**Background**

Beauticians, nail technicians, tattooists and model makers work for hours on details a few millimetres across, with both hands busy. They need a magnifier floor lamp: a large lens with its own light, on an arm and a rolling stand, that is pulled over the work and left there. The lens and light are often handled with damp hands and wiped every day. Between clients the lamp stands by a window, where an uncovered lens could focus the sun and start a fire.

**Goals**

- Magnify at least 2 times over a clear view at least 105 mm across, with 120 mm free below the head for hands and tools.
- Light the work evenly, without hand shadows, for at most 25 W at the wall.
- Place the lens 750 to 1,300 mm above the floor and up to 850 mm from the middle of the stand. The head keeps its angle while it is moved.
- Tilt the head 75 degrees down from level and roll it 90 degrees to each side.
- Move the head in any direction with a one-hand push of 5 to 20 N. It stays when let go.
- Cover the lens when idle. One finger opens the cover, which stays where it is put.

**Constraints**

- On a level floor at full reach, it must not tip under 8 N pressed down on the lens, however the wheels are turned.
- It rolls through the 700 mm gap between couch and trolley.
- Mass: 6.5 kg or less, as it is carried upstairs. Stability comes first.
- The arm lifts off and also fits existing table clamps with a socket of 12.2 mm bore, 50 mm deep.
- Supply 220 to 240 V, 50 Hz; dry rooms; EN 60598.
- 20,000 a year, at a works cost of 40 euros with everything needed to plug it in.

**Design reasoning**

**A kilogram at the end of a long arm**

The lens settles the head. Catalogues put magnification at 1 + D/4 for a lens of D dioptres, so 3 dioptres gives only 1.75. At 8 dioptres the work must lie within the 125 mm focal length, and the light's cover takes 15 mm of that. Five dioptres gives 2.25 times and is sharp with the work 150 to 190 mm away, which leaves at least 135 mm for hands. I buy a 125 mm crown glass lens of 355 g. The same lens in acrylic would save about 185 g, but daily wiping would scratch it. With ring, light and wrist I estimate 0.9 kg.

The head must keep its angle while one hand moves it. With a single bar in each section, every move would need a second one to re-aim the lens. I therefore make each section a parallelogram of two bars, with 420 mm between pivots. Sections of 350 mm would bring the lens out to only about 846 mm, just short of the brief. With 410 mm the lens would reach far enough, but 850 mm out it would travel only about 530 mm up and down, against the 550 mm asked. Sections of 420 mm give it about 577 mm, and a pole of 627 mm sets that travel at the right height.

Friction alone can't carry the head. With the upper section level, the load is 0.9 kg x 9.81 x 0.42 m, plus 0.7 N m for the bars: 4.4 N m. A joint that just holds this needs twice as much to lift, 8.8 / 0.42 = 21 N, which is over the limit. So a close-wound spring lies inside one bar of each section. Twin links lead its pull out through a slot to an anchor almost plumb above the bar's pivot. In the upper section it pulls about 180 N on a 22 mm lever, or 4.0 N m. Friction covers the difference.

That friction comes from fibre washers between bars and joint plates, pinched by one M5 bolt per joint. Disc springs on the bolt, squeezed by 0.3 mm, give 530 N and lose it gradually as the washers wear, until the nut is taken up. At a friction of 0.3, the wrist gives up to 530 x 0.3 x 4.3 mm x 2 faces = 1.4 N m. The elbow shares as much between both sections, and at the shoulder the spigot's block takes part of the force. The elbow's bolt carries a hand lever, which locks both sections.

**What keeps it upright**

At full reach the lens is 965 mm from the pole. Head, bars and elbow together make about 1.13 kg m about the pole's axis. Five castors on a 290 mm radius, all turned the worst way, put the tipping edge at 290 x cos 36 - 10 = 225 mm. To resist 8 N on the lens the lamp must weigh (1.13 + 0.815 x 0.74) / 0.225 = 7.7 kg. Four legs of the same length would need 9.0 kg. Longer legs would help, but the stand is already 667 mm across its swung castors and their pedals and has to steer through 700 mm.

The mass limit and the stability limit can't both be met, and the brief says which comes first. At 6.5 kg the lamp would tip at about 4 N, less than it takes to move the arm. I add ballast, and limit the reach to keep it small. The lower front bar has a mitred tail that meets a 10 mm sleeve on the shoulder's bolt at 45 degrees from upright. If that section could lean to level, the lamp would need about 9.0 kg.

The ballast also does a job. A leg of 1 mm tube can't hold a thread, so a 15 x 25 mm steel bar runs inside each, tapped M6 for the leg's bolt and M8 for the castor. The five bars weigh 4.0 kg.

Without brakes the stand may roll before the arm reaches out. The weight moves from castor to castor as the arm swings, so all five have a brake. Locked, at a friction of 0.2, they hold 8.2 x 9.81 x 0.2 = 16 N, against about 5 N to move the arm.

Legs and pole meet in a moulded hub, but the bolts clamp steel. The M10 bolt draws a plug welded into the pole on to a heavy washer and a 5 mm disc. The nylon locates the parts, and its creep can't slacken that bolt. The pole is 32 x 1 mm tube. At 19 N m (11 from the arm's weight, 8 from the press) it sees about 30 MPa at its weakest section, by a 5 mm hole near the top. The hole's edge triples that to about 90 MPa, against the 235 MPa at which S235 yields.

On top, a 12 mm steel spigot turns in a nylon bush bored 12.2 mm. Its 46 mm length suits the table clamps. The same 19 N m puts 110 MPa in it, against about 180 MPa at which soft C10 yields. That leaves out the sharp corner under its head, which needs a radius, a countersunk washer that makes room for it on bush and table clamps alike, and a fatigue sum before release; the model has neither radius nor washer yet.

**Aiming the head**

Two moulded half-bearings hold a die-cast spindle between the wrist plates. They tilt about one bolt, and the spindle rolls between them. The bolt lies in a groove round the spindle, so the head can't pull out, and a gap between the halves lets one knob set both frictions. A lug on the spindle stops the roll before the cord is strained.

**Light, heat and the sun**

Damp hands rule out mains in the head, so a bought plug-in supply sends 24 V up the arm. The cord runs inside the two bars that have no spring, and leaves them clear of the lever's sweep. A ring of LEDs surrounds the lens, so light reaches the work from all sides of a hand. It takes 1 A at 17.7 V from a driver in the rear box.

The LED board is taped to a black aluminium tray under vents in the housing's top. I estimate 70 to 80 °C at the board in a 25 °C room, to be tested.

A lid 131 mm across covers the lens opening. A scoop in the housing lets a fingertip under its rim, and two O-rings squeezed at the hinge brake it.

**Making 20,000 of them for 40 euros**

The cost aim decides the arm: stock half-inch tube, sawn, drilled and slotted, between stamped plates. Cast joints would need their faces and bores machined, and extruded bars a die of their own; neither gives the user anything more. Joint plates and links are stamped from spring steel strip, with generous webs round their holes. The legs are rolled from coil and seam-welded, so they keep one section throughout.

Housing, lid and covers are moulded in ABS with walls mostly of 1.5 to 2 mm and draft. The housing is a flame-retardant grade, as is the polycarbonate light cover. The housing's rear wall is 3.5 mm, and a keel ties it to the roof and the lens well, because the whole head hangs from it. Hub, lever and half-bearings are glass-filled nylon. Spigot, pole plug and clamp bolts are cold-headed.

I buy the lens, castors, switch, supply, cord, washers, disc springs and fasteners.

The stand goes together first: bars, castors and caps into the legs, legs into the hub, then disc and pole. Each balance spring is hooked while slack. The arm is laid up on a jig whose pins hold the springs stretched until the rivets push them out. Covers and pinch bolts follow, then the head. The cord is drawn through the bars and wired while the head is open; lens, light and light cover close it.

**Against the brief**

- Magnification: met, 2.25 times by the catalogue rule, against 2. Clear view: met, 120 mm between the lens clips, against 105. Room for hands: met, 135 mm, against 120.
- Even light without hand shadows: to be tested. Power: about 22 W at the wall, to be measured.
- Lens height and reach: met, about 690 to 1,520 mm and 965 mm, against 750 to 1,300 mm and 850 mm. They are met together too: of 850 mm, joints and head give 248 and the lower section at its stop 420 x sin 45 = 297, which leaves 305 for the upper one. That section then carries the lens √(420² - 305²) = 289 mm above or below 1,016 mm, from about 727 to 1,305 mm. Constant head angle: met by the parallelograms, with equal bars on pivots 24 mm apart at both ends.
- Tilt: met, 88 degrees down from level, against 75. Roll: met, 132 degrees each way, against 90.
- Push of 5 to 20 N: missed. Up and down it takes about 5 N, right on the limit; in reach about 3 N; sideways the swivel is almost free. More friction would bring the push at full reach close to the tipping force. Yet the shoulder needs more and the swivel a brake, and a brake that takes 5 N there takes 5 x 965 / 310 = 16 N with the arm folded up, where about 12 N tips the lamp. So the arm must fold less and the ballast grow; all four are to be worked out for 5 N in every pose, against tipping by a level push at the lens and against turning the locked stand: 5 N sideways at full reach twists it with 5 x 0.965 = 4.8 N m, and its castors now hold only about 16 x 0.29 = 4.6 N m. The model below still lacks these changes, and can't be released without them. Staying when let go: to be tested.
- Cover: it opens to 113 degrees; one-finger lifting and holding are to be tested.
- Tipping: about 9.5 N by the sum above, against 8; to be tested.
- 700 mm gap: met, 667 mm with every pedal swung outward.
- Mass: missed, 8.2 kg, and more with the ballast that the push calls for. The buyer must say whether it may go upstairs in two loads, with the arm lifted off.
- Table clamps: met; the arm lifts off, and its spigot is 12 mm across and 46 mm long, for sockets of 12.2 by 50 mm.
- Mains supply: a 230 V plug-in unit; its data sheet must show an input of 220 to 240 V at 50 Hz before I order it. Dry rooms: IP20 is specified, to be tested. EN 60598: to be tested.
- Cost: not costed; parts, tools and labour at 20,000 a year must be added up against the 40 euros before release. Stock tube, one clamp bolt for four places, covers shared by both sides, and ballast that doubles as nuts all serve it.

Two weak spots remain. Each castor has its own brake pedal, so locking the stand takes five presses, and locked castors still swivel, so it may shift by up to 20 mm before it holds. I must still find a castor whose pedal locks the swivel too, and ask the buyer whether five presses will do. The stand's hold on smooth floors is to be tested. And the lower section leans only 45 degrees from upright, which is the price of keeping the ballast down.

design.py (build123d, millimetres) builds the pieces and their assembly, and ends with product, the parts list, where each made piece names the folder of its shop programs. Its other words: bodies: what moves as one, the first standing still; joins: how the copies of a body hold; joints: a tree, each at 0 in the pose drawn; stops: copies that meet at the end of a range; loops: pins that close a linkage; springs: their two ends; cables: drawn only; order: each copy with the way it comes from, and how far; show: about six seconds of the product at work; along: threaded on before the wire is fixed; yearly: how many are made in a year; spec: the ratings, loads, sizes and flows of such a product. Part 1 of 2:

FILE: design.py
"""Magnifier floor lamp: LED ring head on a spring-balanced parallelogram arm, pole and five-castor base."""
from math import acos, asin, atan2, cos, degrees, radians, sin, sqrt, tan

from build123d import *


UP = (Align.CENTER, Align.CENTER, Align.MIN)
DOWN = (Align.CENTER, Align.CENTER, Align.MAX)
DRAFT = 1
PITCH = {5: 0.8, 6: 1, 8: 1.25, 10: 1.5}  # metric coarse

# Base
LEGS, LEG_FIRST = 5, -68
LEG_Z, LEG_W, LEG_H = 46, 18, 38
LEG_T, POLE_T, BAR_T, WALL = 1, 1, 0.8, 2  # walls of the tubes and of the head
LEG_CROWN, LEG_CORNER = 8.5, 2
LEG_IN, LEG_OUT = 20, 305
LEG_BOLT_R, CASTOR_R = 32, 290
LEG_HOLES = {LEG_BOLT_R: 6.6, CASTOR_R: 9}
NUT_BAR_W, NUT_BAR_H, NUT_BAR_R = 15, 25, 1  # nut for bolt and castor, and the ballast that keeps the stand down at full reach
NUT_BAR_IN, NUT_BAR_OUT = 22, 299
NUT_BAR_TAPS = {LEG_BOLT_R: 6, CASTOR_R: 8}  # M6 bolt, M8 castor stem
CAP_T = 3
CAP_PLUG, CAP_WALL, CAP_CRUSH = 5.5, 1.6, 0.3  # its ribs stand CAP_CRUSH proud of the leg's bore
HUB_TOP, HUB_BLEND = 74, 10
HUB_WALL, HUB_FLOOR, HUB_PLAY = 2.4, 4, 0.3
HUB_BELL = [(49.5, -2), (48.5, 20), (30.5, 47), (29, 60), (18.5, HUB_TOP)]  # radius, height over the legs' underside
HUB_HOLLOW = [(46.5, -2), (45.5, 19), (27.6, 46), (26.1, 59), (20.6, 67)]
HUB_STAVE, POLE_PLAY = 20, 0.15  # the socket holds the pole at its mouth, and at its foot by five staves of so many degrees, drafted the other way
HUB_PAD = 12  # the legs' ends butt on these
DISC_D, DISC_T, POLE_BOLT = 86, 5, 10
SEAT_D = 25  # a heavy washer in the hub's floor: the pole's bolt clamps steel on steel
LEG_WASHER_T, POLE_WASHER_T = 1.6, 2.2  # DIN 127 lock washers
WHEEL_D, WHEEL_W, CASTOR_W, TRAIL = 38, 10, 32, 10
PEDAL_R, PEDAL_W = 43, 14  # the brake's pedal reaches PEDAL_R from the stem, and so swings clear in a 700 mm gap
CASTOR_SWIVEL = [178, -65, 15, 62, 115]  # the way that each castor trails
AXLE_Z = WHEEL_D / 2 - LEG_Z

# Pole
POLE_D, POLE_L, FLANGE_T = 32, 627, 5
POLE_Z = LEG_Z + HUB_FLOOR
NOTCH_W, NOTCH_L, NOTCH_AT = 4, 5.5, -122
PLUG_D, PLUG_T, PLUG_HUB, PLUG_H = 29.6, 5, 17, 15
BUSH_L, BUSH_CRUSH = 42, 0.05  # its ribs stand BUSH_CRUSH proud of the pole's bore, and give in a tight one
BARB_AT, BARB_H, BARB_HOLE, FINGER_L = 36, 0.8, 5, 22  # a barb on a finger snaps into a hole in the pole's far side
SPIGOT_D, SPIGOT_L, SPIGOT_PLAY = 12, 46, 0.2
SPIGOT_HEAD, SPIGOT_HOLES = 30, (7.5, 23.5)
SPIGOT_Z = POLE_Z + POLE_L + FLANGE_T

# Arm: a section's lean is its angle from upright, toward the head
BAR, BAR_R, BAR_L, TAIL = 12.7, 1, 420, 6.5  # half-inch tube
STOP_TAIL, STOP_MITRE = 17, 45  # the lower front bar's tail meets the stop sleeve, so that the reach can't tip the stand
PIN, PIN_HOLE = 4, 4.1  # the pivot rivets
PIVOT_D, PIVOT_L, PIVOT_GRIP, EYE_HOLE = 5, 12.5, 0.04, 5.2  # a bush through each bar's end runs on the rivet, and carries the link's eye or the spring's hook
SPREAD = 24  # between the two pivots of a section's end
LOWER_LEAN, LOWER_SPREAD = -13, 43
UPPER_LEAN, UPPER_SPREAD = 48, 82
LOWER_ANCHOR = (26, 88)  # the links' eye, from the spring bar's pivot; almost plumb above it, so that the spring rights the section from either side
UPPER_ANCHOR = (SPREAD, UPPER_SPREAD)  # the cord bar's pivot
ANCHOR_T, ANCHOR_R, ANCHOR_SPACER = 2, 6, 6  # the anchor plate, and the two spacers that centre it
WASHER_D, WASHER_T, PLATE_T = 12, 0.8, 1.5  # friction washers between bars and plates
STACK_T, STACK_FREE, STACK_SET = 0.5, 0.75, 2.2  # two nested pairs of disc springs on each joint's bolt, set to press with 530 N
GAP = BAR + 2 * WASHER_T
PLATE_Y = GAP / 2 + PLATE_T
JOINT_R, WRIST_R, NOSE_R, CORNER_R = 28, 23, 10.5, 4
COVER_WALL, COVER_RIM, COVER_DOME, COVER_EDGE, DIMPLE_R = 1.5, 4.5, 2.5, 3, 6
PEG_AT, PEG_D = (-14, 14), 3  # keys a shoulder cover to its plate
BOLT_D, BOLT_L, BOLT_THREAD, BOLT_HEAD, BOLT_K, BOLT_RIM = 5, 37, 12, 9.5, 3, 0.6
BOLT_NECK, BOLT_SQUARE, SQUARE = 5.9, 5.1, 5.4  # the square neck and its hole
BOLT_COLLAR = 8  # steel collars carry each bolt's force past the covers; two more keep the rear bar's fork from closing
BOLT_Y = PLATE_Y + COVER_RIM
NUT_Y = BOLT_Y + 1 + STACK_SET
SLEEVE_D, SLEEVE_L = 10, 13
LINK_L, LINK_T, LINK_W, LINK_EYE, LINK_GAP = 60, 1, 4.5, 9.4, 2.4  # twin links, the spring's hook between them; their ends lie inside the bars
SHOE_D, SHOE_T, SHOE_Y, SHOE_PIN = 10.5, 3, 2.3, 10  # two nylon discs roll on a pin and guide the links' end in the bar
# The bars' slots: wall, from, to, width
LOWER_SPRING_SLOTS = [(1, -15, 70, 6.5), (-1, -15, 56, 6.5)]
LOWER_CORD_SLOTS = [(1, 16, 68, 6.5), (-1, BAR_L - 28, BAR_L, 4)]
UPPER_SPRING_SLOTS = [(1, -15, 78, 5), (-1, 0, 26, 4)]
UPPER_CORD_SLOTS = [(-1, -15, 44, 5)]
CORD_D, GROMMET_D, GROMMET_AT = 3.6, 6, (78, BAR_L - 55)  # in the far wall, beyond the lever's sweep
SPRING_D, SPRING_WIRE = 10, 2
LOWER_COIL, UPPER_COIL = (130, 263), (136, 282)  # close-wound; turns and free length: they pull 150 to 180 N and 115 to 210 N
KNOB_HUB, INSERT_D, INSERT_L = 13, 6, 7  # for an M5 heat-set insert
KNOB_R, KNOB_ARM, KNOB_H, KNOB_LIFT, KNOB_TURN = 19.5, 6.5, 13, 3.5, 20
KNOB_RIM, KNOB_RECESS = 2.2, 0.6  # a cross is sunk in its face
LEVER_L, LEVER_T, LEVER_TURN = 54, 4, 0

# Neck, about the tilt bolt
NOSE = Vector(-37, 0, 3)  # the tilt bolt, from the wrist's centre
NECK_L, NECK_DROP, NECK_GAP = 26.5, 6.5, 0.4
SPINDLE_D, SPINDLE_L, SPINDLE_FLANGE, SPINDLE_T, COLLAR_H = 10, 35, 33, 4, 2.5
SPINDLE_SCREWS = 11.5
LUG_R, LUG_W, LUG_H = 10.6, 5.6, 6.5  # roll stop
TILT, ROLL = 1, 3.5

# Head, about the lens axis, from the housing's lower rim
HEAD_R, HEAD_H, HEAD_EDGE = 110, 35, 5
LENS_D = 125
LENS_EDGE, LENS_BULGE, LENS_Z, LEDGE_R = 2, 9.5, 3, 60.5  # 5 dioptres
CUSHION_T, CUSHION_SET = 2, 1.35  # a foam ring over the lens's rim, free and squeezed
BOX_FRONT, BOX_REAR, BOX_W, BOX_H, BOX_R, BOX_DRAFT = 70.5, 120, 76, 52, 4, 4
SPINDLE_Z, REAR_T = 16, 3.5  # the thicker rear wall carries the head
KEEL_T, KEEL_Z = 2.2, 14  # a web ties that wall to the box's roof and the lens well
GRIP_AT, GRIP_D, GRIP_FLATS, GRIP_WALL = (-24, 23.5), 8, 7.3, 1.6  # on the rear wall, above the driver
SWITCH_AT, SWITCH_CUT, SWITCH_PIVOT = (107, 10), (8.5, 13.7), 0.75  # for a 15 x 10.5 rocker switch
VENT_L, VENT_W, VENT_R, VENT_AT = 16, 2, 92, range(40, 321, 10)  # air enters round the lens and leaves through the top
SCOOP_AT, SCOOP_R, SCOOP_DEPTH = 72, 14, 4  # lets a fingertip under the shut lid's rim
SCREW, SCREW_L, SCREW_HOLE = 2.9, 19, 3.2
BOSS_D, BOSS_LEAD, PILOT, PIN_DRAFT = 5.8, 8, 2.4, 0.55  # a boss's hole is clear for BOSS_LEAD, then takes the thread
CLIP_R, CLIP_AT, CLIP_T, CLIP_W, CLIP_TIP = 67.5, (90, 210, 330), 0.6, 8, 60
RING_IN, RING_OUT, RING_Z, RING_T = 73, 99, 6.6, 1  # the LED board
RING_SCREW_R, RING_SCREW_AT = 77.5, (45, 135, 225, 315)
RING_PADS, WIRE_HOLE = {"+": (61.5, -47), "-": (74.5, -56)}, 5.5
TAPE_T, SINK_T, SINK_H, SINK_BEND = 0.25, 0.8, 19, 2  # a pressed aluminium tray, taped to the LED board's back
SINK_CUT, SINK_LIP = 91, 4  # its rim is cut down behind, for keel and driver
SINK_Z = RING_Z + RING_T + TAPE_T
DRIVER_AT, DRIVER_SIZE, BOARD_T = Vector(86, 18, 24), (34, 30), 1.6  # it hangs face down in the rear box
DRIVER_SCREWS = [(3, -9), (-7, 10)]
SUPPLY_AT, LEDS_AT, TERMINAL_PITCH = (13, -8), (-11, -11), 2.54  # its two screw terminals
SHADE_H, SHADE_IN, SHADE_EDGE = 11, 62.5, 3.5
SHADE_T, SHADE_HOLE, SHADE_RIB = 1.5, 3.5, 2.2  # the rib ties a screw's boss to the housing's wall
SHADE_SCREW_R, SHADE_SCREW_AT, SHADE_TAB_AT = 103, (35, 84, 180, 276, 325), (135, 225)
GATE_Y, GATE_W, GATE_POCKET = -20, 8, 0.8  # the housing's gate, under its rear wall; a pocket in the cover's tail takes the vestige
LID_R, LID_H, LID_OPEN = 65.5, 3.5, 97
HINGE_X, HINGE_Z, HINGE_PIN, KNUCKLE_D, KNUCKLE_L, LUG_T = 69.5, 38.5, 3, 6.5, 22, 6
BRAKE_CORD, BRAKE_GAP = 1.5, 1.1  # two O-rings, squeezed between knuckle and lugs, keep the lid where it is put


def polar(r, angle):
    return r * cos(radians(angle)), r * sin(radians(angle))


def in_arm(r, angle):
    x, z = polar(r, angle)
    return Vector(x, 0, z)


def lens_sag(r):
    """How far a face of the lens stands out from its rim at radius r."""
    ball = (LENS_D**2 / 4 + LENS_BULGE**2) / (2 * LENS_BULGE)
    return sqrt(ball**2 - r**2) - ball + LENS_BULGE


def link_run(lean, anchor):
    """A link's eye and shoe, in the frame of its spring bar."""
    eye = in_arm(anchor[0], anchor[1] - lean)
    return eye, Vector(0, 0, eye.Z + sqrt(LINK_L**2 - eye.X**2))


def spring_span(lean, anchor):
    """The coil between its hooks, which sit on the links' shoe pin and on the bar's far bush."""
    return link_run(lean, anchor)[1].Z + (LINK_EYE + SPRING_WIRE) / 2, BAR_L - (PIVOT_D + SPRING_WIRE) / 2


# Pivots from each joint's centre: the front bar's, then the rear bar's
SHOULDER_PINS = [Vector(-20, 0, 4) + in_arm(r, LOWER_SPREAD) for r in (0, SPREAD)]
ELBOW_LOWER_PINS = [Vector(2, 0, -19) + in_arm(r, LOWER_SPREAD) for r in (0, SPREAD)]
ELBOW_UPPER_PINS = [Vector(-17, 0, -9.5) + in_arm(r, UPPER_SPREAD) for r in (0, SPREAD)]
WRIST_PINS = [Vector(6, 0, -12) + in_arm(r, UPPER_SPREAD) for r in (0, SPREAD)]
ANCHOR_PIN, ANCHOR_EYE = Vector(15, 0, 16), SHOULDER_PINS[1] + in_arm(*LOWER_ANCHOR)
SHOULDER = Vector(-21.5, 0, SPIGOT_Z + JOINT_R + 0.5)
ELBOW = SHOULDER + SHOULDER_PINS[0] + in_arm(BAR_L, 90 + LOWER_LEAN) - ELBOW_LOWER_PINS[0]
WRIST = ELBOW + ELBOW_UPPER_PINS[0] + in_arm(BAR_L, 90 + UPPER_LEAN) - WRIST_PINS[0]
SPIGOT_PINS = [Vector(0, 0, SPIGOT_Z + z) - SHOULDER for z in SPIGOT_HOLES]
NOSE_L, NOSE_ANGLE = NOSE.length, degrees(atan2(NOSE.Z, NOSE.X))
REAR_WALL = Pos(BOX_REAR - SPINDLE_Z * tan(radians(BOX_DRAFT)), 0, SPINDLE_Z) * Rot(0, 90 - BOX_DRAFT, 0)
CLIP_Z = LENS_Z - lens_sag(CLIP_TIP)
LEDGE_Z = LENS_Z + LENS_EDGE + lens_sag((LEDGE_R + LENS_D / 2) / 2) + CUSHION_SET


# ---------------------------------------------------------------- base and pole
def leg_section(inset=0):
    """Round top and flat bottom; the origin is the middle of the underside."""
    with BuildSketch() as section:
        with Locations((0, LEG_H / 2)):
            Rectangle(LEG_W - 2 * inset, LEG_H - 2 * inset)
        fillet(section.vertices().group_by(Axis.Y)[-1], LEG_CROWN - inset)
        fillet(section.vertices().group_by(Axis.Y)[0], max(LEG_CORNER - inset, 0.5))
    return section.sketch


def make_leg():
    with BuildPart() as leg:
        with BuildSketch(Plane.YZ.offset(LEG_IN)):
            add(leg_section())
            add(leg_section(LEG_T), mode=Mode.SUBTRACT)
        extrude(amount=LEG_OUT - LEG_IN)
        for x, d in LEG_HOLES.items():
            with Locations((x, 0)):
                Cylinder(d / 2, 4 * LEG_T, mode=Mode.SUBTRACT)
    return leg.part


def make_nut_bar():
    with BuildPart() as bar:
        with BuildSketch(Plane.YZ.offset(NUT_BAR_IN)):
            RectangleRounded(NUT_BAR_W, NUT_BAR_H, NUT_BAR_R)
        extrude(amount=NUT_BAR_OUT - NUT_BAR_IN)
        for x, d in NUT_BAR_TAPS.items():
            with Locations((x, 0)):
                Hole(d / 2)
    return bar.part


def make_end_cap():
    with BuildPart() as cap:
        extrude(leg_section(), amount=CAP_T, taper=2)
        fillet(cap.faces().sort_by(Axis.Z)[-1].edges(), 0.8)
        extrude(leg_section(LEG_T + 0.1), amount=-CAP_PLUG, taper=DRAFT)
        side, end = LEG_W / 2 - LEG_T - 0.6, LEG_T + 0.6
        with Locations((0, end), (0, LEG_H - end), *[(x, y * LEG_H) for x in (-side, side) for y in (0.2, 0.7)]):  # crush ribs
            Cone(0.55, 0.6 + CAP_CRUSH, CAP_PLUG, align=DOWN)
        with BuildSketch(Plane.XY.offset(-CAP_PLUG)):
            add(leg_section(LEG_T + CAP_WALL))
        extrude(amount=CAP_PLUG + 1, taper=DRAFT, mode=Mode.SUBTRACT)
    return cap.part


def bell(profile, radius):
    """A body of revolution whose corners are blended."""
    with BuildPart() as body:
        with BuildSketch(Plane.XZ) as side:
            Polygon((0, profile[0][1]), *profile, (0, profile[-1][1]), align=None)
            fillet(side.vertices().sort_by(Axis.Y)[2:-2], radius)
        revolve(axis=Axis.Z)
    return body.part


def make_hub():
    foot, slot, lean = HUB_BELL[0][1], LEG_W / 2 + HUB_PLAY, tan(radians(0.6))
    bore, flare = POLE_D / 2 + POLE_PLAY, HUB_TOP * lean
    with BuildPart() as cheeks:  # two for each leg
        with BuildSketch(Plane.XY.offset(HUB_TOP)):
            with PolarLocations(LEG_IN + 20, LEGS), Locations((0, slot + 1.5), (0, -slot - 1.5)):
                Rectangle(32, HUB_WALL + 1.5)
        extrude(amount=foot - HUB_TOP, taper=0.6)
        add(bell(HUB_BELL, HUB_BLEND), mode=Mode.INTERSECT)
    with BuildPart() as leg_slot:
        with BuildSketch(Plane.YZ.offset(LEG_IN - 6)) as arch:
            mouth = slot + (LEG_H - foot) * lean
            Polygon((-mouth, foot), (mouth, foot), (slot, LEG_H + HUB_PLAY), (-slot, LEG_H + HUB_PLAY), align=None)
            fillet(arch.vertices().group_by(Axis.Y)[-1], LEG_CROWN + HUB_PLAY)
        extrude(amount=HUB_BELL[0][0])
    with BuildPart() as hub:
        add(bell(HUB_BELL, HUB_BLEND))
        add(bell(HUB_HOLLOW, HUB_BLEND - 2), mode=Mode.SUBTRACT)
        add(cheeks.part)
        with PolarLocations(0, LEGS):
            add(leg_slot.part, mode=Mode.SUBTRACT)
        Cylinder(DISC_D / 2 + 2, -foot, align=DOWN, mode=Mode.SUBTRACT)
        socket = HUB_HOLLOW[-1][1] + 1
        Cone(bore + HUB_WALL + flare / 2, bore + HUB_WALL + 1.5 * flare, socket, align=UP)
        with BuildSketch(Plane.XY.offset(socket)):  # pads
            with PolarLocations(LEG_IN + (socket - LEG_H) * lean, LEGS):
                Rectangle(HUB_WALL + 1, HUB_PAD, align=(Align.MAX, Align.CENTER))
        extrude(amount=LEG_H - LEG_CROWN - socket, taper=0.6)
        Cone(bore + flare, bore, HUB_TOP, align=UP, mode=Mode.SUBTRACT)
        with PolarLocations(0, LEGS, start_angle=-HUB_STAVE / 2):  # staves, each with a foot that the pole stands on
            Cylinder(bore + HUB_WALL, socket, arc_size=HUB_STAVE, align=None)
            with Locations((0, 0, HUB_FLOOR)):
                Cone(bore, bore + flare, HUB_TOP, arc_size=HUB_STAVE, align=None, mode=Mode.SUBTRACT)
        Hole(SEAT_D / 2 + 0.2)
    return hub.part


def make_clamp_disc():
    with BuildPart() as disc:
        Cylinder(DISC_D / 2, DISC_T, align=UP)
        Hole(POLE_BOLT / 2 + 0.5)
        with PolarLocations(LEG_BOLT_R, LEGS):
            Hole(LEG_HOLES[LEG_BOLT_R] / 2)
    return disc.part


def make_pole():
    with BuildPart() as pole:
        Cylinder(POLE_D / 2, POLE_L, align=UP)
        Hole(POLE_D / 2 - POLE_T)
        with BuildSketch(Plane.YZ):
            with Locations((0, POLE_L)):
                SlotOverall(2 * NOTCH_L, NOTCH_W, rotation=90)
        extrude(amount=POLE_D, mode=Mode.SUBTRACT)
        with Locations(Location((0, 0, POLE_L - BARB_AT), (0, -90, 0))):
            Cylinder(BARB_HOLE / 2, POLE_D, align=UP, mode=Mode.SUBTRACT)
    return pole.part


def make_pole_plug():
    with BuildPart() as plug:
        Cylinder(PLUG_D / 2, PLUG_T, align=UP)
        Cylinder(PLUG_HUB / 2, PLUG_H, align=UP)
        fillet(plug.edges().filter_by(GeomType.CIRCLE), 0.5)
        Hole(POLE_BOLT / 2)
    return plug.part


def make_top_bush(bored=True):
    seat, bore = POLE_D / 2 - POLE_T - 0.2, (SPIGOT_D + SPIGOT_PLAY) / 2
    with BuildPart() as bush:
        Cone(POLE_D / 2 + 0.1, POLE_D / 2, FLANGE_T, align=UP)
        fillet(bush.edges().sort_by(Axis.Z)[-1], 2)
        Cylinder(seat, BUSH_L, align=DOWN)
        chamfer(bush.edges().sort_by(Axis.Z)[0], 0.6)
        with PolarLocations(seat - 1, 6, start_angle=30), Locations((0, 0, 3 - BUSH_L)):  # ribs with a lead-in
            Cylinder(1.2 + BUSH_CRUSH, BUSH_L - 3, align=UP)
            Cone(0.7, 1.2 + BUSH_CRUSH, 2, align=DOWN)
        with BuildSketch(Plane.XZ):  # barb
            with Locations((-seat, -BARB_AT)):
                Polygon((0.3, 1.7), (-BARB_H, 1.7), (-BARB_H, 1), (0.3, -1.8), align=None)
        extrude(amount=1.2, both=True)
        with Locations((-seat, 0, -BUSH_L)), GridLocations(0, 6, 1, 2):  # slits beside its finger
            Box(7, 1.2, FINGER_L, align=UP, mode=Mode.SUBTRACT)
        with BuildSketch(Plane.YZ):  # key
            SlotOverall(2 * NOTCH_L - 0.8, NOTCH_W - 0.5, rotation=90)
            split(bisect_by=Plane.XZ, keep=Keep.TOP)
        extrude(amount=POLE_D / 2 - 0.1)
        with BuildSketch(Plane.XY.offset(-BUSH_L)):  # cored between six ribs
            Circle(seat - 2.2)
            Circle(bore + 2, mode=Mode.SUBTRACT)
            with PolarLocations(seat / 2, 6, start_angle=30):
                Rectangle(seat, 1.5, mode=Mode.SUBTRACT)
        extrude(amount=BUSH_L + FLANGE_T - 3, taper=0.6, mode=Mode.SUBTRACT)
        with Locations((0, 0, -BUSH_L)):  # the bore is cored with draft, then drilled
            Cone(bore - 0.1, bore - 0.6, BUSH_L + FLANGE_T, align=UP, mode=Mode.SUBTRACT)
        if bored:
            Hole(bore)
    return bush.part


def make_castor_stem():
    with BuildPart() as stem:
        Cylinder(4, 15, align=UP)  # M8
        with BuildSketch():
            RegularPolygon(6, 6, major_radius=False)
        extrude(amount=-3)
        Cylinder(3.5, 19, align=DOWN)
    return stem.part

def make_castor_hood():
    web = CASTOR_W - 2 * WHEEL_W - 0.6
    with BuildPart() as hood:
        with BuildSketch(Plane.XZ):
            with Locations((TRAIL, AXLE_Z)):
                Circle(WHEEL_D / 2 + 2.5)
                Circle(WHEEL_D / 2 + 0.8, mode=Mode.SUBTRACT)
            with Locations((TRAIL, AXLE_Z - 4)):
                Rectangle(2 * WHEEL_D, WHEEL_D, align=(Align.CENTER, Align.MAX), mode=Mode.SUBTRACT)
        extrude(amount=CASTOR_W / 2 - 1, both=True)
        with Locations(Location((TRAIL, 0, AXLE_Z + 2), (90, 0, 0))):
            Cylinder(WHEEL_D / 2 - 0.5, web)
        with Locations(Location((TRAIL, 0, AXLE_Z), (90, 0, 0))):
            Cylinder(2.5, CASTOR_W - 6)  # axle
        start = TRAIL + WHEEL_D / 2 + 0.3
        with Locations((start, 0, AXLE_Z + 5)):  # brake pedal
            Box(PEDAL_R - start, PEDAL_W, 3, align=(Align.MIN, Align.CENTER, Align.MIN))
        with Locations((0, 0, -3)):
            Cylinder(web / 2, 20, align=DOWN)
        Cylinder(3.6, 19.2, align=DOWN, mode=Mode.SUBTRACT)
    return hood.part


def make_castor_wheel():
    with BuildPart() as wheel:
        with Locations((0, 0, CASTOR_W / 2)):
            Cylinder(WHEEL_D / 2, WHEEL_W, align=DOWN)
        fillet(wheel.edges().sort_by(Axis.Z)[-1], 2.5)
        Cylinder(2.6, CASTOR_W - 5.8, mode=Mode.SUBTRACT)
    return wheel.part


# ---------------------------------------------------------------- arm
def make_spigot():
    with BuildPart() as spigot:
        Box(GAP, GAP, SPIGOT_HEAD, align=UP)
        fillet(spigot.edges().filter_by(Axis.Z), 1)
        Cylinder(SPIGOT_D / 2, SPIGOT_L, align=DOWN)
        chamfer(spigot.edges().sort_by(Axis.Z)[0], 1)
        with Locations(*[Location((0, 0, z), (90, 0, 0)) for z in SPIGOT_HOLES]):
            Hole(PIN_HOLE / 2)
    return spigot.part

def bar(slots, tail=TAIL, mitre=0, grommets=()):
    """Square tube along z from its near pivot, slotted in its +x or -x wall."""
    with BuildPart() as tube:
        with BuildSketch(Plane.XY.offset(-tail - BAR)):
            RectangleRounded(BAR, BAR, BAR_R)
            RectangleRounded(BAR - 2 * BAR_T, BAR - 2 * BAR_T, BAR_R - BAR_T, mode=Mode.SUBTRACT)
        extrude(amount=BAR + tail + BAR_L + TAIL)
        split(bisect_by=Plane(Location((0, 0, -tail), (0, mitre, 0))))
        with Locations(*[Location((0, 0, z), (90, 0, 0)) for z in (0, BAR_L)]):
            Hole(PIVOT_D / 2)
        for wall, start, end, width in slots:
            with BuildSketch(Plane.YZ), Locations((0, (start + end) / 2)):
                SlotOverall(end - start, width, rotation=90)
            extrude(amount=wall * BAR, mode=Mode.SUBTRACT)
        for z in grommets:
            with Locations(Location((0, 0, z), (-90, 0, 0))):
                Cylinder(GROMMET_D / 2, BAR, align=UP, mode=Mode.SUBTRACT)
    return tube.part


def make_lower_spring_bar():
    return bar(LOWER_SPRING_SLOTS)


def make_lower_cord_bar():
    return bar(LOWER_CORD_SLOTS, STOP_TAIL, STOP_MITRE, GROMMET_AT)


def make_upper_spring_bar():
    return bar(UPPER_SPRING_SLOTS)


def make_upper_cord_bar():
    return bar(UPPER_CORD_SLOTS, grommets=GROMMET_AT)


def make_anchor_plate():
    """Stands in the shoulder, on the rear bar's bush and a rivet of its own, and reaches up through that bar's fork."""
    pivot, pin, eye = [(p.X, p.Z) for p in (SHOULDER_PINS[1], ANCHOR_PIN, ANCHOR_EYE)]
    with BuildPart() as anchor:
        with BuildSketch():
            Polygon(pivot, pin, eye, align=None)
            offset(amount=ANCHOR_R)
        extrude(amount=ANCHOR_T)
        with Locations(pivot, eye):
            Hole(EYE_HOLE / 2)
        with Locations(pin):
            Hole(PIN_HOLE / 2)
    return anchor.part


def make_link():
    """One eye turns on the anchor, the other on the shoes' pin, beside the spring's hook."""
    with BuildPart() as link:
        with BuildSketch() as outline:
            Rectangle(LINK_L, LINK_W, align=(Align.MIN, Align.CENTER))
            with Locations((0, 0), (LINK_L, 0)):
                Circle(LINK_EYE / 2)
            fillet([v for v in outline.vertices() if abs(abs(v.Y) - LINK_W / 2) < 0.01], 3)
            Circle(EYE_HOLE / 2, mode=Mode.SUBTRACT)
            with Locations((LINK_L, 0)):
                Circle(PIN_HOLE / 2, mode=Mode.SUBTRACT)
        extrude(amount=LINK_T)
    return link.part


def spring(lean, anchor):
    start, end = spring_span(lean, anchor)
    with BuildPart() as coil:
        Cylinder(SPRING_D / 2, end - start, align=UP)
        Hole(SPRING_D / 2 - SPRING_WIRE)
    return coil.part


def make_lower_spring():
    return spring(LOWER_LEAN, LOWER_ANCHOR)


def make_upper_spring():
    return spring(UPPER_LEAN, UPPER_ANCHOR)


def shoulder_outline(inset=0):
    """A disc with one square corner, over the spigot."""
    r = JOINT_R - inset
    with BuildSketch() as outline:
        with BuildLine():
            CenterArc((0, 0), r, 0, 270)
            FilletPolyline((0, -r), (r, -r), (r, 0), radius=CORNER_R - inset)
        make_face()
    return outline.sketch


def elbow_outline(inset=0):
    with BuildSketch() as outline:
        Circle(JOINT_R - inset)
    return outline.sketch


def wrist_outline(inset=0):
    """A disc with a nose along x, for the tilt bolt."""
    flank = degrees(acos((WRIST_R - NOSE_R) / NOSE_L))
    with BuildSketch() as outline:
        with BuildLine():
            back = CenterArc((0, 0), WRIST_R - inset, flank, 360 - 2 * flank)
            nose = CenterArc((NOSE_L, 0), NOSE_R - inset, -flank, 2 * flank)
            Line(back @ 1, nose @ 0)
            Line(nose @ 1, back @ 0)
        make_face()
    return outline.sketch


def plate(outline, pins, bolts, pegs=()):
    with BuildPart() as sheet:
        with BuildSketch():
            add(outline)
            with Locations(*[(p.X, p.Z) for p in pins]):
                Circle(PIN_HOLE / 2, mode=Mode.SUBTRACT)
            with Locations(*bolts):
                RectangleRounded(SQUARE, SQUARE, 0.4, mode=Mode.SUBTRACT)
            for at in pegs:
                with Locations(at):
                    Circle(PEG_D / 2 + 0.1, mode=Mode.SUBTRACT)
        extrude(amount=PLATE_T)
    return sheet.part


def make_shoulder_plate():
    return plate(shoulder_outline(), [*SHOULDER_PINS, *SPIGOT_PINS, ANCHOR_PIN], [(0, 0)], [PEG_AT])


def make_elbow_plate():
    return plate(elbow_outline(), ELBOW_LOWER_PINS + ELBOW_UPPER_PINS, [(0, 0)])


def make_wrist_plate():
    return plate(wrist_outline(), [p.rotate(Axis.Y, NOSE_ANGLE) for p in WRIST_PINS], [(0, 0), (NOSE_L, 0)])


def domed(outline, r, inset):
    """The outside of a joint cover, or with an inset its hollow."""
    with BuildPart() as body:
        extrude(outline(inset), amount=COVER_RIM - inset, taper=2)
        fillet(body.faces().sort_by(Axis.Z)[-1].edges(), COVER_EDGE - inset)
        with BuildSketch(Plane.XZ):
            with BuildLine():
                dimple, rim = DIMPLE_R + inset / 2, COVER_RIM - inset  # the bolt's head lies in the dimple
                crown = TangentArc((dimple + 2, rim + COVER_DOME), (r - COVER_EDGE - 0.3, rim), tangent=(1, -0.07))
                Polyline(crown @ 1, (dimple, rim), crown @ 0)
            make_face()
        revolve(axis=Axis.Z)
    return body.part


def cover(outline, r, bolts, pegs=()):
    with BuildPart() as cap:
        add(domed(outline, r, 0))
        add(domed(outline, r, COVER_WALL), mode=Mode.SUBTRACT)
        with Locations(*bolts):  # bosses down to the plate
            Cone(5.4, 5.7, COVER_RIM - 0.5, align=UP)
            Cone(BOLT_COLLAR / 2 + 0.2, BOLT_COLLAR / 2 + 0.05, 2 * COVER_RIM, align=UP, mode=Mode.SUBTRACT)
        for at in pegs:
            with Locations((*at, 0.3 - PLATE_T)):
                Cone(PEG_D / 2 - 0.05, PEG_D / 2 + 0.05, COVER_RIM + PLATE_T, align=UP)
    return cap.part


def make_shoulder_cover():
    return cover(shoulder_outline, JOINT_R, [(0, 0)], [PEG_AT])


def make_elbow_cover():
    return cover(elbow_outline, JOINT_R, [(0, 0)])


def make_wrist_cover():
    return cover(wrist_outline, WRIST_R, [(0, 0), (NOSE_L, 0)])


def make_clamp_bolt():
    with BuildPart() as bolt:
        with BuildSketch(Plane.XZ):
            with BuildLine():
                dome = TangentArc((0, BOLT_K), (BOLT_HEAD / 2, BOLT_RIM), tangent=(1, 0))
                Polyline(dome @ 1, (BOLT_HEAD / 2, 0), (BOLT_D / 2, 0), (BOLT_D / 2, 0.5 - BOLT_L), (BOLT_D / 2 - 0.5, -BOLT_L), (0, -BOLT_L), dome @ 0)
            make_face()
        revolve(axis=Axis.Z)
        Cylinder(BOLT_COLLAR / 2, COVER_RIM, align=DOWN)
        Box(BOLT_SQUARE, BOLT_SQUARE, BOLT_NECK, align=DOWN)
    return bolt.part


def insert_seat():
    """The room in a knob for its insert and the bolt's tip."""
    with BuildPart() as room:
        Cone(INSERT_D / 2 + 0.02, INSERT_D / 2 - 0.05, INSERT_L, align=UP)
        Cone(INSERT_D / 2 - 0.1, INSERT_D / 2 - 0.3, KNOB_H - 2.5, align=UP)
    return room.part


def make_cross_knob():
    with BuildPart() as knob:
        with BuildSketch(Plane.XY.offset(KNOB_LIFT)) as cross:
            SlotOverall(2 * KNOB_R, KNOB_ARM)
            SlotOverall(2 * KNOB_R, KNOB_ARM, rotation=90)
            fillet(cross.vertices().sort_by_distance((0, 0, 0))[:4], 7)
        extrude(amount=KNOB_H - KNOB_LIFT, taper=2)
        fillet(knob.faces().sort_by(Axis.Z)[-1].edges(), 1.8)
        with BuildSketch(Plane.XY.offset(KNOB_H)):
            for turn in (0, 90):
                SlotOverall(2 * (KNOB_R - KNOB_RIM), KNOB_ARM - 2 * KNOB_RIM, rotation=turn)
        extrude(amount=-KNOB_RECESS, mode=Mode.SUBTRACT)
        Cone(KNOB_HUB / 2 - 0.2, KNOB_HUB / 2, KNOB_LIFT, align=UP)
        with BuildSketch(Plane.XY.offset(KNOB_LIFT)):  # the arms are cored
            with PolarLocations((KNOB_R + KNOB_HUB / 2) / 2 - 0.8, 4):
                SlotOverall(KNOB_R - KNOB_HUB / 2 - 2.4, KNOB_ARM - 3.8)
        extrude(amount=KNOB_H - KNOB_LIFT - 2.2, taper=DRAFT, mode=Mode.SUBTRACT)
        add(insert_seat(), mode=Mode.SUBTRACT)
    return knob.part


def make_clamp_lever():
    with BuildPart() as lever:
        with BuildSketch(Plane.XY.offset(KNOB_LIFT)) as blade:
            Polygon((0, -7), (28, -6), (40, -2.5), (LEVER_L, -2), (LEVER_L, 2), (40, 2.5), (28, 6), (0, 7), align=None)
            fillet(blade.vertices().group_by(Axis.X)[-1], 1.7)
            fillet([v for v in blade.vertices() if 1 < v.X < 45], 25)
            Circle(8)
        extrude(amount=LEVER_T, taper=2)
        Cone(KNOB_HUB / 2 - 0.2, KNOB_HUB / 2, KNOB_LIFT, align=UP)
        with Locations((0, 0, KNOB_LIFT + LEVER_T)):
            Cone(KNOB_HUB / 2, KNOB_HUB / 2 - 0.5, KNOB_H - KNOB_LIFT - LEVER_T, align=UP)
        fillet(lever.faces().sort_by(Axis.Z)[-1].edges(), 2)
        add(insert_seat(), mode=Mode.SUBTRACT)
    return lever.part


# ---------------------------------------------------------------- neck
def make_near_half():
    """A half-bearing about the tilt bolt; its flat face z = 0 rubs on the wrist plate."""
    front, thick = SPINDLE_T + COLLAR_H + 0.2 - NECK_L, (GAP - NECK_GAP) / 2
    with BuildPart() as half:
        with BuildSketch() as side:
            with Locations((front, -NECK_DROP - 7.5)):
                Rectangle(SPINDLE_L - NECK_L - front - 1, NECK_DROP + 14.5, align=(Align.MIN, Align.MIN))
            fillet(side.vertices().group_by(Axis.X)[-1].sort_by(Axis.Y)[-1], 7)
            fillet([v for v in side.vertices() if v.X < -1 or v.Y < -1], 1)
        extrude(amount=-thick, taper=DRAFT)
        with Locations(Location((0, -NECK_DROP, -GAP / 2), (0, 90, 0))):
            Cylinder(SPINDLE_D / 2, 3 * NECK_L, mode=Mode.SUBTRACT)
        with BuildSketch(Plane.XY.offset(-thick)):  # cored
            with Locations((front / 2 - 1.5, 2.6)):
                SlotOverall(-front - 7, 3.6)
        extrude(amount=thick - 2.2, taper=DRAFT, mode=Mode.SUBTRACT)
        Hole(BOLT_D / 2 + 0.1)
    return half.part


def make_far_half():
    return mirror(make_near_half(), Plane.XY)


def make_spindle():
    with BuildPart() as spindle:
        Cone(SPINDLE_FLANGE / 2, SPINDLE_FLANGE / 2 - 0.15, SPINDLE_T, align=UP)
        with Locations((0, 0, SPINDLE_T)):
            Cone(SPINDLE_D / 2 + 1.4, SPINDLE_D / 2 + 1.2, COLLAR_H, align=UP)
        Cylinder(SPINDLE_D / 2, SPINDLE_L, align=UP)
        with Locations((0, 0, NECK_L)):  # the tilt bolt lies in this groove
            Torus(NECK_DROP, BOLT_D / 2 + 0.1, mode=Mode.SUBTRACT)
        with BuildSketch(Plane.XY.offset(SPINDLE_T)):
            with Locations((LUG_R + LUG_W / 2, 0)):
                Circle(LUG_W / 2)
        extrude(amount=LUG_H, taper=DRAFT)
        Cone(2.4, 1.7, SPINDLE_L, align=UP, mode=Mode.SUBTRACT)
        with Locations((0, SPINDLE_SCREWS), (0, -SPINDLE_SCREWS)):
            Hole(2.25)
    return spindle.part


# ---------------------------------------------------------------- head
def rear_box(inset=0):
    with BuildPart() as box:
        with BuildSketch():
            with Locations((BOX_FRONT + inset, 0)):
                Rectangle(BOX_REAR - BOX_FRONT - inset * (1 + REAR_T / WALL), BOX_W - 2 * inset, align=(Align.MIN, Align.CENTER))
        extrude(amount=BOX_H - inset, taper=BOX_DRAFT)
        fillet(box.edges().filter_by(lambda e: e.center().Z > 1), BOX_R - inset)
    return box.part


def ring(inset=0):
    """The housing's ring, or with an inset its hollow."""
    lean, well = tan(radians(DRAFT)), LENS_D / 2 + 0.3 + inset
    with BuildPart() as body:
        with BuildSketch(Plane.XZ) as side:
            Polygon((well, 0), (HEAD_R - inset, 0), (HEAD_R - inset - HEAD_H * lean, HEAD_H - inset), (well + HEAD_H * lean, HEAD_H - inset), align=None)
            fillet(side.vertices().group_by(Axis.Y)[-1].sort_by(Axis.X)[-1], HEAD_EDGE - inset)
        revolve(axis=Axis.Z)
        with Locations((-SCOOP_AT, 0, HEAD_H + SCOOP_R - SCOOP_DEPTH)):
            Sphere(SCOOP_R + inset, mode=Mode.SUBTRACT)
    return body.part


def head_screws():
    """Each screw boss in the housing: x, y, the heights of its face and of the top above it, and the thickness of what it holds."""
    return ([(*polar(CLIP_R, a), CLIP_Z, HEAD_H, CLIP_T) for a in CLIP_AT]
            + [(*polar(RING_SCREW_R, a), SINK_Z + SINK_T, HEAD_H, RING_T + TAPE_T + SINK_T) for a in RING_SCREW_AT]
            + [(DRIVER_AT.X + x, DRIVER_AT.Y - y, DRIVER_AT.Z, BOX_H, BOARD_T) for x, y in DRIVER_SCREWS]
            + [(*polar(SHADE_SCREW_R, a), 0, HEAD_H, WALL) for a in SHADE_SCREW_AT])


def make_housing():
    with BuildPart() as room:
        add([ring(WALL / 2), rear_box(WALL / 2)])
    with BuildPart() as bosses:  # the keel and the screw bosses
        with BuildSketch(Plane.XY.offset(BOX_H)):
            Rectangle(BOX_REAR, KEEL_T, align=(Align.MIN, Align.CENTER))
        extrude(amount=-BOX_H, taper=PIN_DRAFT)
        Cone(RING_OUT + 2, RING_OUT + 1.5, KEEL_Z, align=UP, mode=Mode.SUBTRACT)
        for x, y, face, *_ in head_screws():
            with Locations((x, y, face)):
                Cone(BOSS_D / 2, BOSS_D / 2 + 0.5, BOX_H, align=UP)
        for r, width, face, angles in ((CLIP_R - BOSS_D / 2, BOSS_D + 0.8, LENS_Z, CLIP_AT),
                                       (SHADE_SCREW_R + BOSS_D / 2, SHADE_RIB + 0.8, 0, SHADE_SCREW_AT)):  # joined to the walls
            with BuildSketch(Plane.XY.offset(BOX_H + face)):
                with Locations(*[Location(polar(r, a), a) for a in angles]):
                    Rectangle(BOSS_D, width)
            extrude(amount=-BOX_H, taper=PIN_DRAFT)
        add(room.part, mode=Mode.INTERSECT)
    with BuildPart() as housing:
        add([ring(), rear_box()])
        add([ring(WALL), rear_box(WALL)], mode=Mode.SUBTRACT)
        Cylinder(LENS_D / 2 + 2 * WALL, LENS_Z, align=UP, mode=Mode.SUBTRACT)
        with BuildSketch(Plane.XY.offset(LEDGE_Z)):  # the lens and its cushion seat under this ledge
            Circle(LENS_D / 2 + 1)
            Circle(LEDGE_R, mode=Mode.SUBTRACT)
        extrude(amount=WALL)
        add(bosses.part)
        for x, y, face, top, _ in head_screws():
            for d, start, end in ((SCREW_HOLE, face, face + BOSS_LEAD), (PILOT, face + BOSS_LEAD, top - WALL)):
                with Locations((x, y, start)):
                    Cone(d / 2, d / 2 - (end - start) * tan(radians(PIN_DRAFT)), end - start, align=UP, mode=Mode.SUBTRACT)
        with BuildSketch(Plane.XY.offset(HEAD_H - 1)):  # hinge lugs
            with Locations(*[(HINGE_X + 0.5, s * (KNUCKLE_L / 2 + BRAKE_GAP + LUG_T / 2)) for s in (-1, 1)]):
                Rectangle(KNUCKLE_D + 1.5, LUG_T)
        extrude(amount=HINGE_Z - HEAD_H + 1 + KNUCKLE_D / 2, taper=DRAFT)
        with Locations(Location((HINGE_X, 0, HINGE_Z), (90, 0, 0))):
            Cylinder(HINGE_PIN / 2 + 0.02, KNUCKLE_L + 2 * LUG_T + 3, mode=Mode.SUBTRACT)
        with Locations((*SWITCH_AT, BOX_H)):
            Box(*SWITCH_CUT, 3 * WALL, mode=Mode.SUBTRACT)
        with Locations((0, 0, HEAD_H)), Locations(*[Location(polar(VENT_R, a), a) for a in VENT_AT]):
            Box(VENT_L, VENT_W, 3 * WALL, mode=Mode.SUBTRACT)
        with BuildSketch(Plane(REAR_WALL).offset(GRIP_WALL - REAR_T)):  # thinned for the cord grip
            with Locations(GRIP_AT):
                Circle(GRIP_D / 2 + 2)
        extrude(amount=REAR_T, dir=(1, 0, 0), mode=Mode.SUBTRACT)
        with BuildSketch(Plane(REAR_WALL).offset(-REAR_T / 2)):
            with Locations(GRIP_AT):
                Circle(GRIP_D / 2)
                Rectangle(GRIP_D, GRIP_FLATS, mode=Mode.INTERSECT)
            with Locations((0, SPINDLE_SCREWS), (0, -SPINDLE_SCREWS)):
                Circle(2.25)
        extrude(amount=REAR_T, dir=(1, 0, 0), both=True, mode=Mode.SUBTRACT)
    return housing.part


def gate_pocket():
    with BuildPart() as room:
        with BuildSketch(), Locations((BOX_REAR, GATE_Y)):
            Rectangle(2 * REAR_T, GATE_W + 3)
        extrude(amount=-GATE_POCKET, taper=10)
    return room.part

def make_light_cover():
    rim, lean = HEAD_R - 0.3, tan(radians(8))
    with BuildPart() as outside:
        with BuildSketch(Plane.XZ) as side:
            Polygon((SHADE_IN - 1.5, 0), (SHADE_IN, -SHADE_H), (rim - SHADE_H * lean, -SHADE_H), (rim, 0), align=None)
            fillet(side.vertices().group_by(Axis.Y)[0], SHADE_EDGE)
        revolve(axis=Axis.Z)
    notches = [Location(polar(SHADE_SCREW_R + 4, a), a) for a in SHADE_SCREW_AT]
    with BuildPart() as posts:
        with BuildSketch(Plane.XY.offset(-SHADE_H)), Locations(*notches):
            SlotCenterToCenter(8, 11)
        extrude(amount=SHADE_H, taper=3)
        with Locations(*[Location(polar(rim - WALL, a), a) for a in SHADE_TAB_AT]):  # ribs
            Box(6, 1.1, SHADE_H, align=DOWN)
        add(outside.part, mode=Mode.INTERSECT)
    with BuildPart() as shade:
        with BuildSketch():  # the tail closes the rear box
            with Locations((BOX_REAR - 0.3, 0)):
                RectangleRounded(30, BOX_W - 0.6, BOX_R, align=(Align.MAX, Align.CENTER))
        extrude(amount=-WALL, taper=8)
        add(gate_pocket(), mode=Mode.SUBTRACT)
        add(outside.part)
        with BuildSketch(Plane.XZ) as side:
            floor = SHADE_T - SHADE_H
            Polygon((SHADE_IN - 1.5 + SHADE_T, 0), (SHADE_IN - 0.2 + SHADE_T, floor), (rim - SHADE_T + floor * lean, floor), (rim - SHADE_T, 0), align=None)
            fillet(side.vertices().group_by(Axis.Y)[0], SHADE_EDGE - SHADE_T)
        revolve(axis=Axis.Z, mode=Mode.SUBTRACT)
        add(posts.part)
        with BuildSketch(Plane.XY.offset(-SHADE_H)), Locations(*notches):  # for the screw heads
            SlotCenterToCenter(8, 7)
        extrude(amount=SHADE_H - WALL, taper=2, mode=Mode.SUBTRACT)
        with Locations(*[polar(SHADE_SCREW_R, a) for a in SHADE_SCREW_AT]):
            Hole(SHADE_HOLE / 2)
    return shade.part


def make_lid():
    """About its hinge, lying shut."""
    with BuildPart() as lid:
        with Locations((-HINGE_X, 0)):
            Cone(LID_R, LID_R - 0.2, LID_H, align=DOWN)
        fillet(lid.edges().sort_by(Axis.Z)[-1], 2)
        Box(HINGE_X - LID_R + 5, KNUCKLE_L - 2, KNUCKLE_D / 2, align=(Align.MAX, Align.CENTER, Align.MAX))
        with Locations((-HINGE_X, 0, -WALL)):
            Cone(LID_R - 1.2, LID_R - 4, LID_H - WALL, align=DOWN, mode=Mode.SUBTRACT)
        with Locations(Rot(90, 0, 0)):
            Cylinder(KNUCKLE_D / 2, KNUCKLE_L)
            Hole(HINGE_PIN / 2 + 0.1)
    return lid.part


def make_lens_clip():
    with BuildPart() as clip:
        with BuildSketch():
            with Locations((3.2, 0)):
                RectangleRounded(CLIP_R - CLIP_TIP + 3.2, CLIP_W, 2, align=(Align.MAX, Align.CENTER))
            Circle(SCREW_HOLE / 2, mode=Mode.SUBTRACT)
        extrude(amount=CLIP_T)
    return clip.part


def make_led_ring():
    """Its LEDs stand on +z; it is fitted face down."""
    with BuildPart() as board:
        Cylinder(RING_OUT, RING_T, align=UP)
        Hole(RING_IN)
        with Locations(*[polar(RING_SCREW_R, a) for a in RING_SCREW_AT]):
            Hole(SCREW_HOLE / 2)
    return board.part


def ring_holes():
    """Through tape and heat sink, for the LED board's screws and wires."""
    with BuildSketch() as holes:
        Circle(RING_IN)
        with Locations(*[polar(RING_SCREW_R, a) for a in RING_SCREW_AT]):
            Circle(SCREW_HOLE / 2)
        with Locations(*[(x, -y) for x, y in RING_PADS.values()]):
            Circle(WIRE_HOLE / 2)
    return holes.sketch

def tray(inset=0, height=SINK_H):
    """The outside of the heat sink, or with an inset its hollow."""
    with BuildPart() as body:
        with Locations((0, 0, inset)):
            Cylinder(RING_OUT - inset, height, align=UP)
        fillet(body.edges().sort_by(Axis.Z)[0], SINK_BEND + SINK_T - inset)
    return body.part


def make_heat_sink():
    with BuildPart() as sink:
        add(tray())
        add(tray(SINK_T), mode=Mode.SUBTRACT)
        extrude(ring_holes(), amount=SINK_H, mode=Mode.SUBTRACT)
        with Locations((SINK_CUT, 0, SINK_LIP)):
            Box(RING_OUT, 2 * RING_OUT, SINK_H, align=(Align.MIN, Align.CENTER, Align.MIN), mode=Mode.SUBTRACT)
    return sink.part


def make_thermal_tape():
    with BuildPart() as tape:
        with BuildSketch():
            Circle(RING_OUT - 1)
            add(ring_holes(), mode=Mode.SUBTRACT)
        extrude(amount=TAPE_T)
    return tape.part


def make_driver_board():
    with BuildPart() as board:
        Box(*DRIVER_SIZE, BOARD_T, align=UP)
        with Locations(*DRIVER_SCREWS):
            Hole(SCREW_HOLE / 2)
    return board.part


# ---------------------------------------------------------------- bought parts
def make_lens():
    with BuildPart() as lens:
        with BuildSketch(Plane.XZ):
            with BuildLine():
                top = TangentArc((0, LENS_EDGE + LENS_BULGE), (LENS_D / 2, LENS_EDGE), tangent=(1, 0))
                bottom = TangentArc((0, -LENS_BULGE), (LENS_D / 2, 0), tangent=(1, 0))
                Line(top @ 1, bottom @ 1)
                Line(top @ 0, bottom @ 0)
            make_face()
        revolve(axis=Axis.Z)
    return lens.part


def make_lens_cushion():  # drawn part squeezed, its lower face sloping with the lens
    with BuildPart() as cushion:
        with BuildSketch(Plane.XZ):
            Polygon((LEDGE_R, 0), (LENS_D / 2, 0), (LENS_D / 2, -CUSHION_T), (LEDGE_R, lens_sag(LEDGE_R) - CUSHION_T), align=None)
        revolve(axis=Axis.Z)
    return cushion.part


def make_switch_body():
    with BuildPart() as body:
        Box(15, 10.5, 1.5, align=UP)
        Box(13.2, 8.2, 10.5, align=DOWN)
        with BuildSketch(Plane.XZ):  # snap wedges
            Polygon((6.55, -0.8), (7.3, -2.4), (6.55, -6.8), align=None)
            mirror(about=Plane.YZ)
        extrude(amount=1.9, both=True)
        with Locations((0, 0, -4)):
            Box(11.2, 6.8, 10, align=UP, mode=Mode.SUBTRACT)
        with Locations(Location((0, 0, SWITCH_PIVOT), (90, 0, 0))):
            Cylinder(0.65, 7.7, mode=Mode.SUBTRACT)
        with Locations((0, 0, -10.5), (5, 0, -10.5)):  # tabs
            Box(0.8, 2.8, 6, align=DOWN)
    return body.part


def make_switch_rocker():
    with BuildPart() as rocker:
        with BuildSketch(Plane.XZ):
            Circle(5.45)
            Polygon((0, 1.05), (5.45, 2.1), (5.45, -2), (-5.45, -2), (-5.45, 2.1), align=None, mode=Mode.INTERSECT)
        extrude(amount=3.25, both=True)
        Cylinder(0.6, 7.6, rotation=(90, 0, 0))
    return rocker.part


def make_cord_grip():
    with BuildPart() as grip:
        Cylinder(GRIP_D / 2 - 0.1, GRIP_WALL + 0.1, align=DOWN)
        with Locations((0, 0, -GRIP_WALL - 0.1)):
            Cone(GRIP_D / 2 - 0.9, GRIP_D / 2 + 0.5, 5.5, align=DOWN)
        Box(2 * GRIP_D, GRIP_FLATS - 0.2, 20, mode=Mode.INTERSECT)
        Cylinder(5.5, 4.8, align=UP)
        Hole(CORD_D / 2)
    return grip.part


def make_grommet():
    with BuildPart() as grommet:
        with Locations((0, 0, 0.75), (0, 0, -BAR_T - 0.75)):
            Cylinder(4.5, 1.5)
        fillet(grommet.edges().filter_by(GeomType.CIRCLE), 0.6)
        Cylinder(GROMMET_D / 2, BAR_T, align=DOWN)
        Hole(2)
    return grommet.part


def make_power_supply():
    """It lies on its side, its CEE 7/16 pins along +x."""
    with BuildPart() as supply:
        Box(80, 30, 48, align=(Align.MAX, Align.CENTER, Align.CENTER))
        fillet(supply.edges(), 4)
        with BuildSketch(Plane.YZ):
            Polygon((0, 17.65), (-6.85, 13.05), (-6.85, -13.05), (0, -17.65), (6.85, -13.05), (6.85, 13.05), align=None)
        extrude(amount=18)
        with Locations(Location((-80, 0, 0), (0, -90, 0))):
            Cone(3.8, 2.8, 10, align=UP)
        with Locations(*[Location((18, 0, z), (0, 90, 0)) for z in (-9.3, 9.3)]):
            Cylinder(2, 19, align=UP)
    return supply.part


def make_dc_plug():
    """Barrel 5.5 x 2.1, along -z."""
    with BuildPart() as plug:
        Cylinder(5, 22, align=UP)
        Cylinder(2.75, 9.5, align=DOWN)
    return plug.part


def make_dc_socket():
    with BuildPart() as socket:
        Cylinder(5, 30, align=DOWN)
        Hole(2.75, 10)
    return socket.part


def make_spigot_rivet():
    with BuildPart() as rivet:
        with BuildSketch(Plane.XZ):
            with BuildLine():
                head = TangentArc((0, 2.4), (3.5, 0), tangent=(1, 0))
                tail = TangentArc((0, -2 * PLATE_Y - 2.4), (3.5, -2 * PLATE_Y), tangent=(1, 0))
                Polyline(head @ 1, (PIN / 2, 0), (PIN / 2, -2 * PLATE_Y), tail @ 1)
                Line(head @ 0, tail @ 0)
            make_face()
        revolve(axis=Axis.Z)
    return rivet.part


def make_pivot_rivet():
    """Semi-tubular, with its end rolled over."""
    end = -2 * PLATE_Y
    with BuildPart() as rivet:
        with BuildSketch(Plane.XZ):
            with BuildLine():
                head = TangentArc((0, 1.2), (3.5, 0.3), tangent=(1, 0))
                Polyline(head @ 1, (3.5, 0), (PIN / 2, 0), (PIN / 2, end), (3, end), (3, end - 0.8), (1.4, end - 0.8), (1.4, end), (0, end + 0.7), head @ 0)
            make_face()
        revolve(axis=Axis.Z)
    return rivet.part


def make_link_rivet():
    """Tubular, rolled over with a little end play."""
    grip = LINK_GAP + 2 * LINK_T + 0.2
    with BuildPart() as rivet:
        Cylinder(PIVOT_D / 2, grip)
        with Locations((0, 0, grip / 2 + 0.25), (0, 0, -grip / 2 - 0.25)):
            Cylinder(3.75, 0.5)
        Hole(PIVOT_D / 2 - 0.5)
    return rivet.part


def make_disc_spring():
    with BuildPart() as disc:
        with BuildSketch(Plane.XZ):
            Polygon((5, 0), (5, STACK_T), (2.6, STACK_FREE), (2.6, STACK_FREE - STACK_T), align=None)
        revolve(axis=Axis.Z)
    return disc.part


def make_insert():
    with BuildPart() as insert:
        Cylinder(INSERT_D / 2, INSERT_L, align=DOWN)
        Hole(BOLT_D / 2)
    return insert.part


def make_hinge_pin():
    with BuildPart() as pin:
        Cylinder(HINGE_PIN / 2, KNUCKLE_L + 2 * (LUG_T + BRAKE_GAP))
        with Locations((0, 0, KNUCKLE_L / 2 + BRAKE_GAP + LUG_T)):  # the knurl, 3.3 over its teeth, at its mean diameter
            Cylinder(HINGE_PIN / 2 + 0.06, LUG_T - 1, align=DOWN)
    return pin.part


def washer(bore, d, t):
    with BuildPart() as part:
        Cylinder(d / 2, t, align=UP)
        Hole(bore / 2)
    return part.part


def nut(d, flats, height, collar=0):
    with BuildPart() as part:
        with BuildSketch():
            RegularPolygon(flats / 2, 6, major_radius=False)
        extrude(amount=height)
        Cylinder(flats / 2 - 0.25, height + collar, align=UP)
        Hole(d / 2)
    return part.part


def hex_bolt(d, length, flats, height):
    with BuildPart() as part:
        with BuildSketch():
            RegularPolygon(flats / 2, 6, major_radius=False)
        extrude(amount=height)
        Cylinder(d / 2, length, align=DOWN)
    return part.part


def screw(d, length, head, height):
    with BuildPart() as part:
        Cylinder(head / 2, height, align=UP)
        fillet(part.edges().sort_by(Axis.Z)[-1], 0.7 * height)
        Cylinder(d / 2, length, align=DOWN)
        with Locations((0, 0, height)):
            Box(0.8 * d, 0.2 * d, height, mode=Mode.SUBTRACT)
            Box(0.2 * d, 0.8 * d, height, mode=Mode.SUBTRACT)
    return part.part


def dowel(d, length):
    with BuildPart() as pin:
        Cylinder(d / 2, length, align=UP)
    return pin.part


# ---------------------------------------------------------------- places
def near(point, y):
    return Pos(point) * Rot(90, 0, 0) * Pos(0, 0, y)


def far(point, y):
    return Pos(point) * Rot(-90, 0, 0) * Pos(0, 0, y)


def spot(place, *point):
    return list((place * Pos(*point)).position)


def way(place, *direction):
    return list((place * Pos(*direction)).position - place.position)


def link_place(spring_bar, lean, anchor):
    eye, shoe = link_run(lean, anchor)
    return spring_bar * near(eye, 0) * Rot(0, 0, degrees(atan2(shoe.Z - eye.Z, -eye.X)))


FLIP = Rot(180, 0, 0)
BASE = Pos(0, 0, LEG_Z) * Rot(0, 0, LEG_FIRST)
LEG_PLACES = [BASE * Rot(0, 0, 360 / LEGS * i) for i in range(LEGS)]
CASTORS = [Pos(spot(leg, CASTOR_R, 0, 0)) * Rot(0, 0, a) for leg, a in zip(LEG_PLACES, CASTOR_SWIVEL)]
POLE = Pos(0, 0, POLE_Z) * Rot(0, 0, NOTCH_AT)
LOWER_CORD, LOWER_SPRING = [Pos(SHOULDER + p) * Rot(0, -LOWER_LEAN, 0) for p in SHOULDER_PINS]
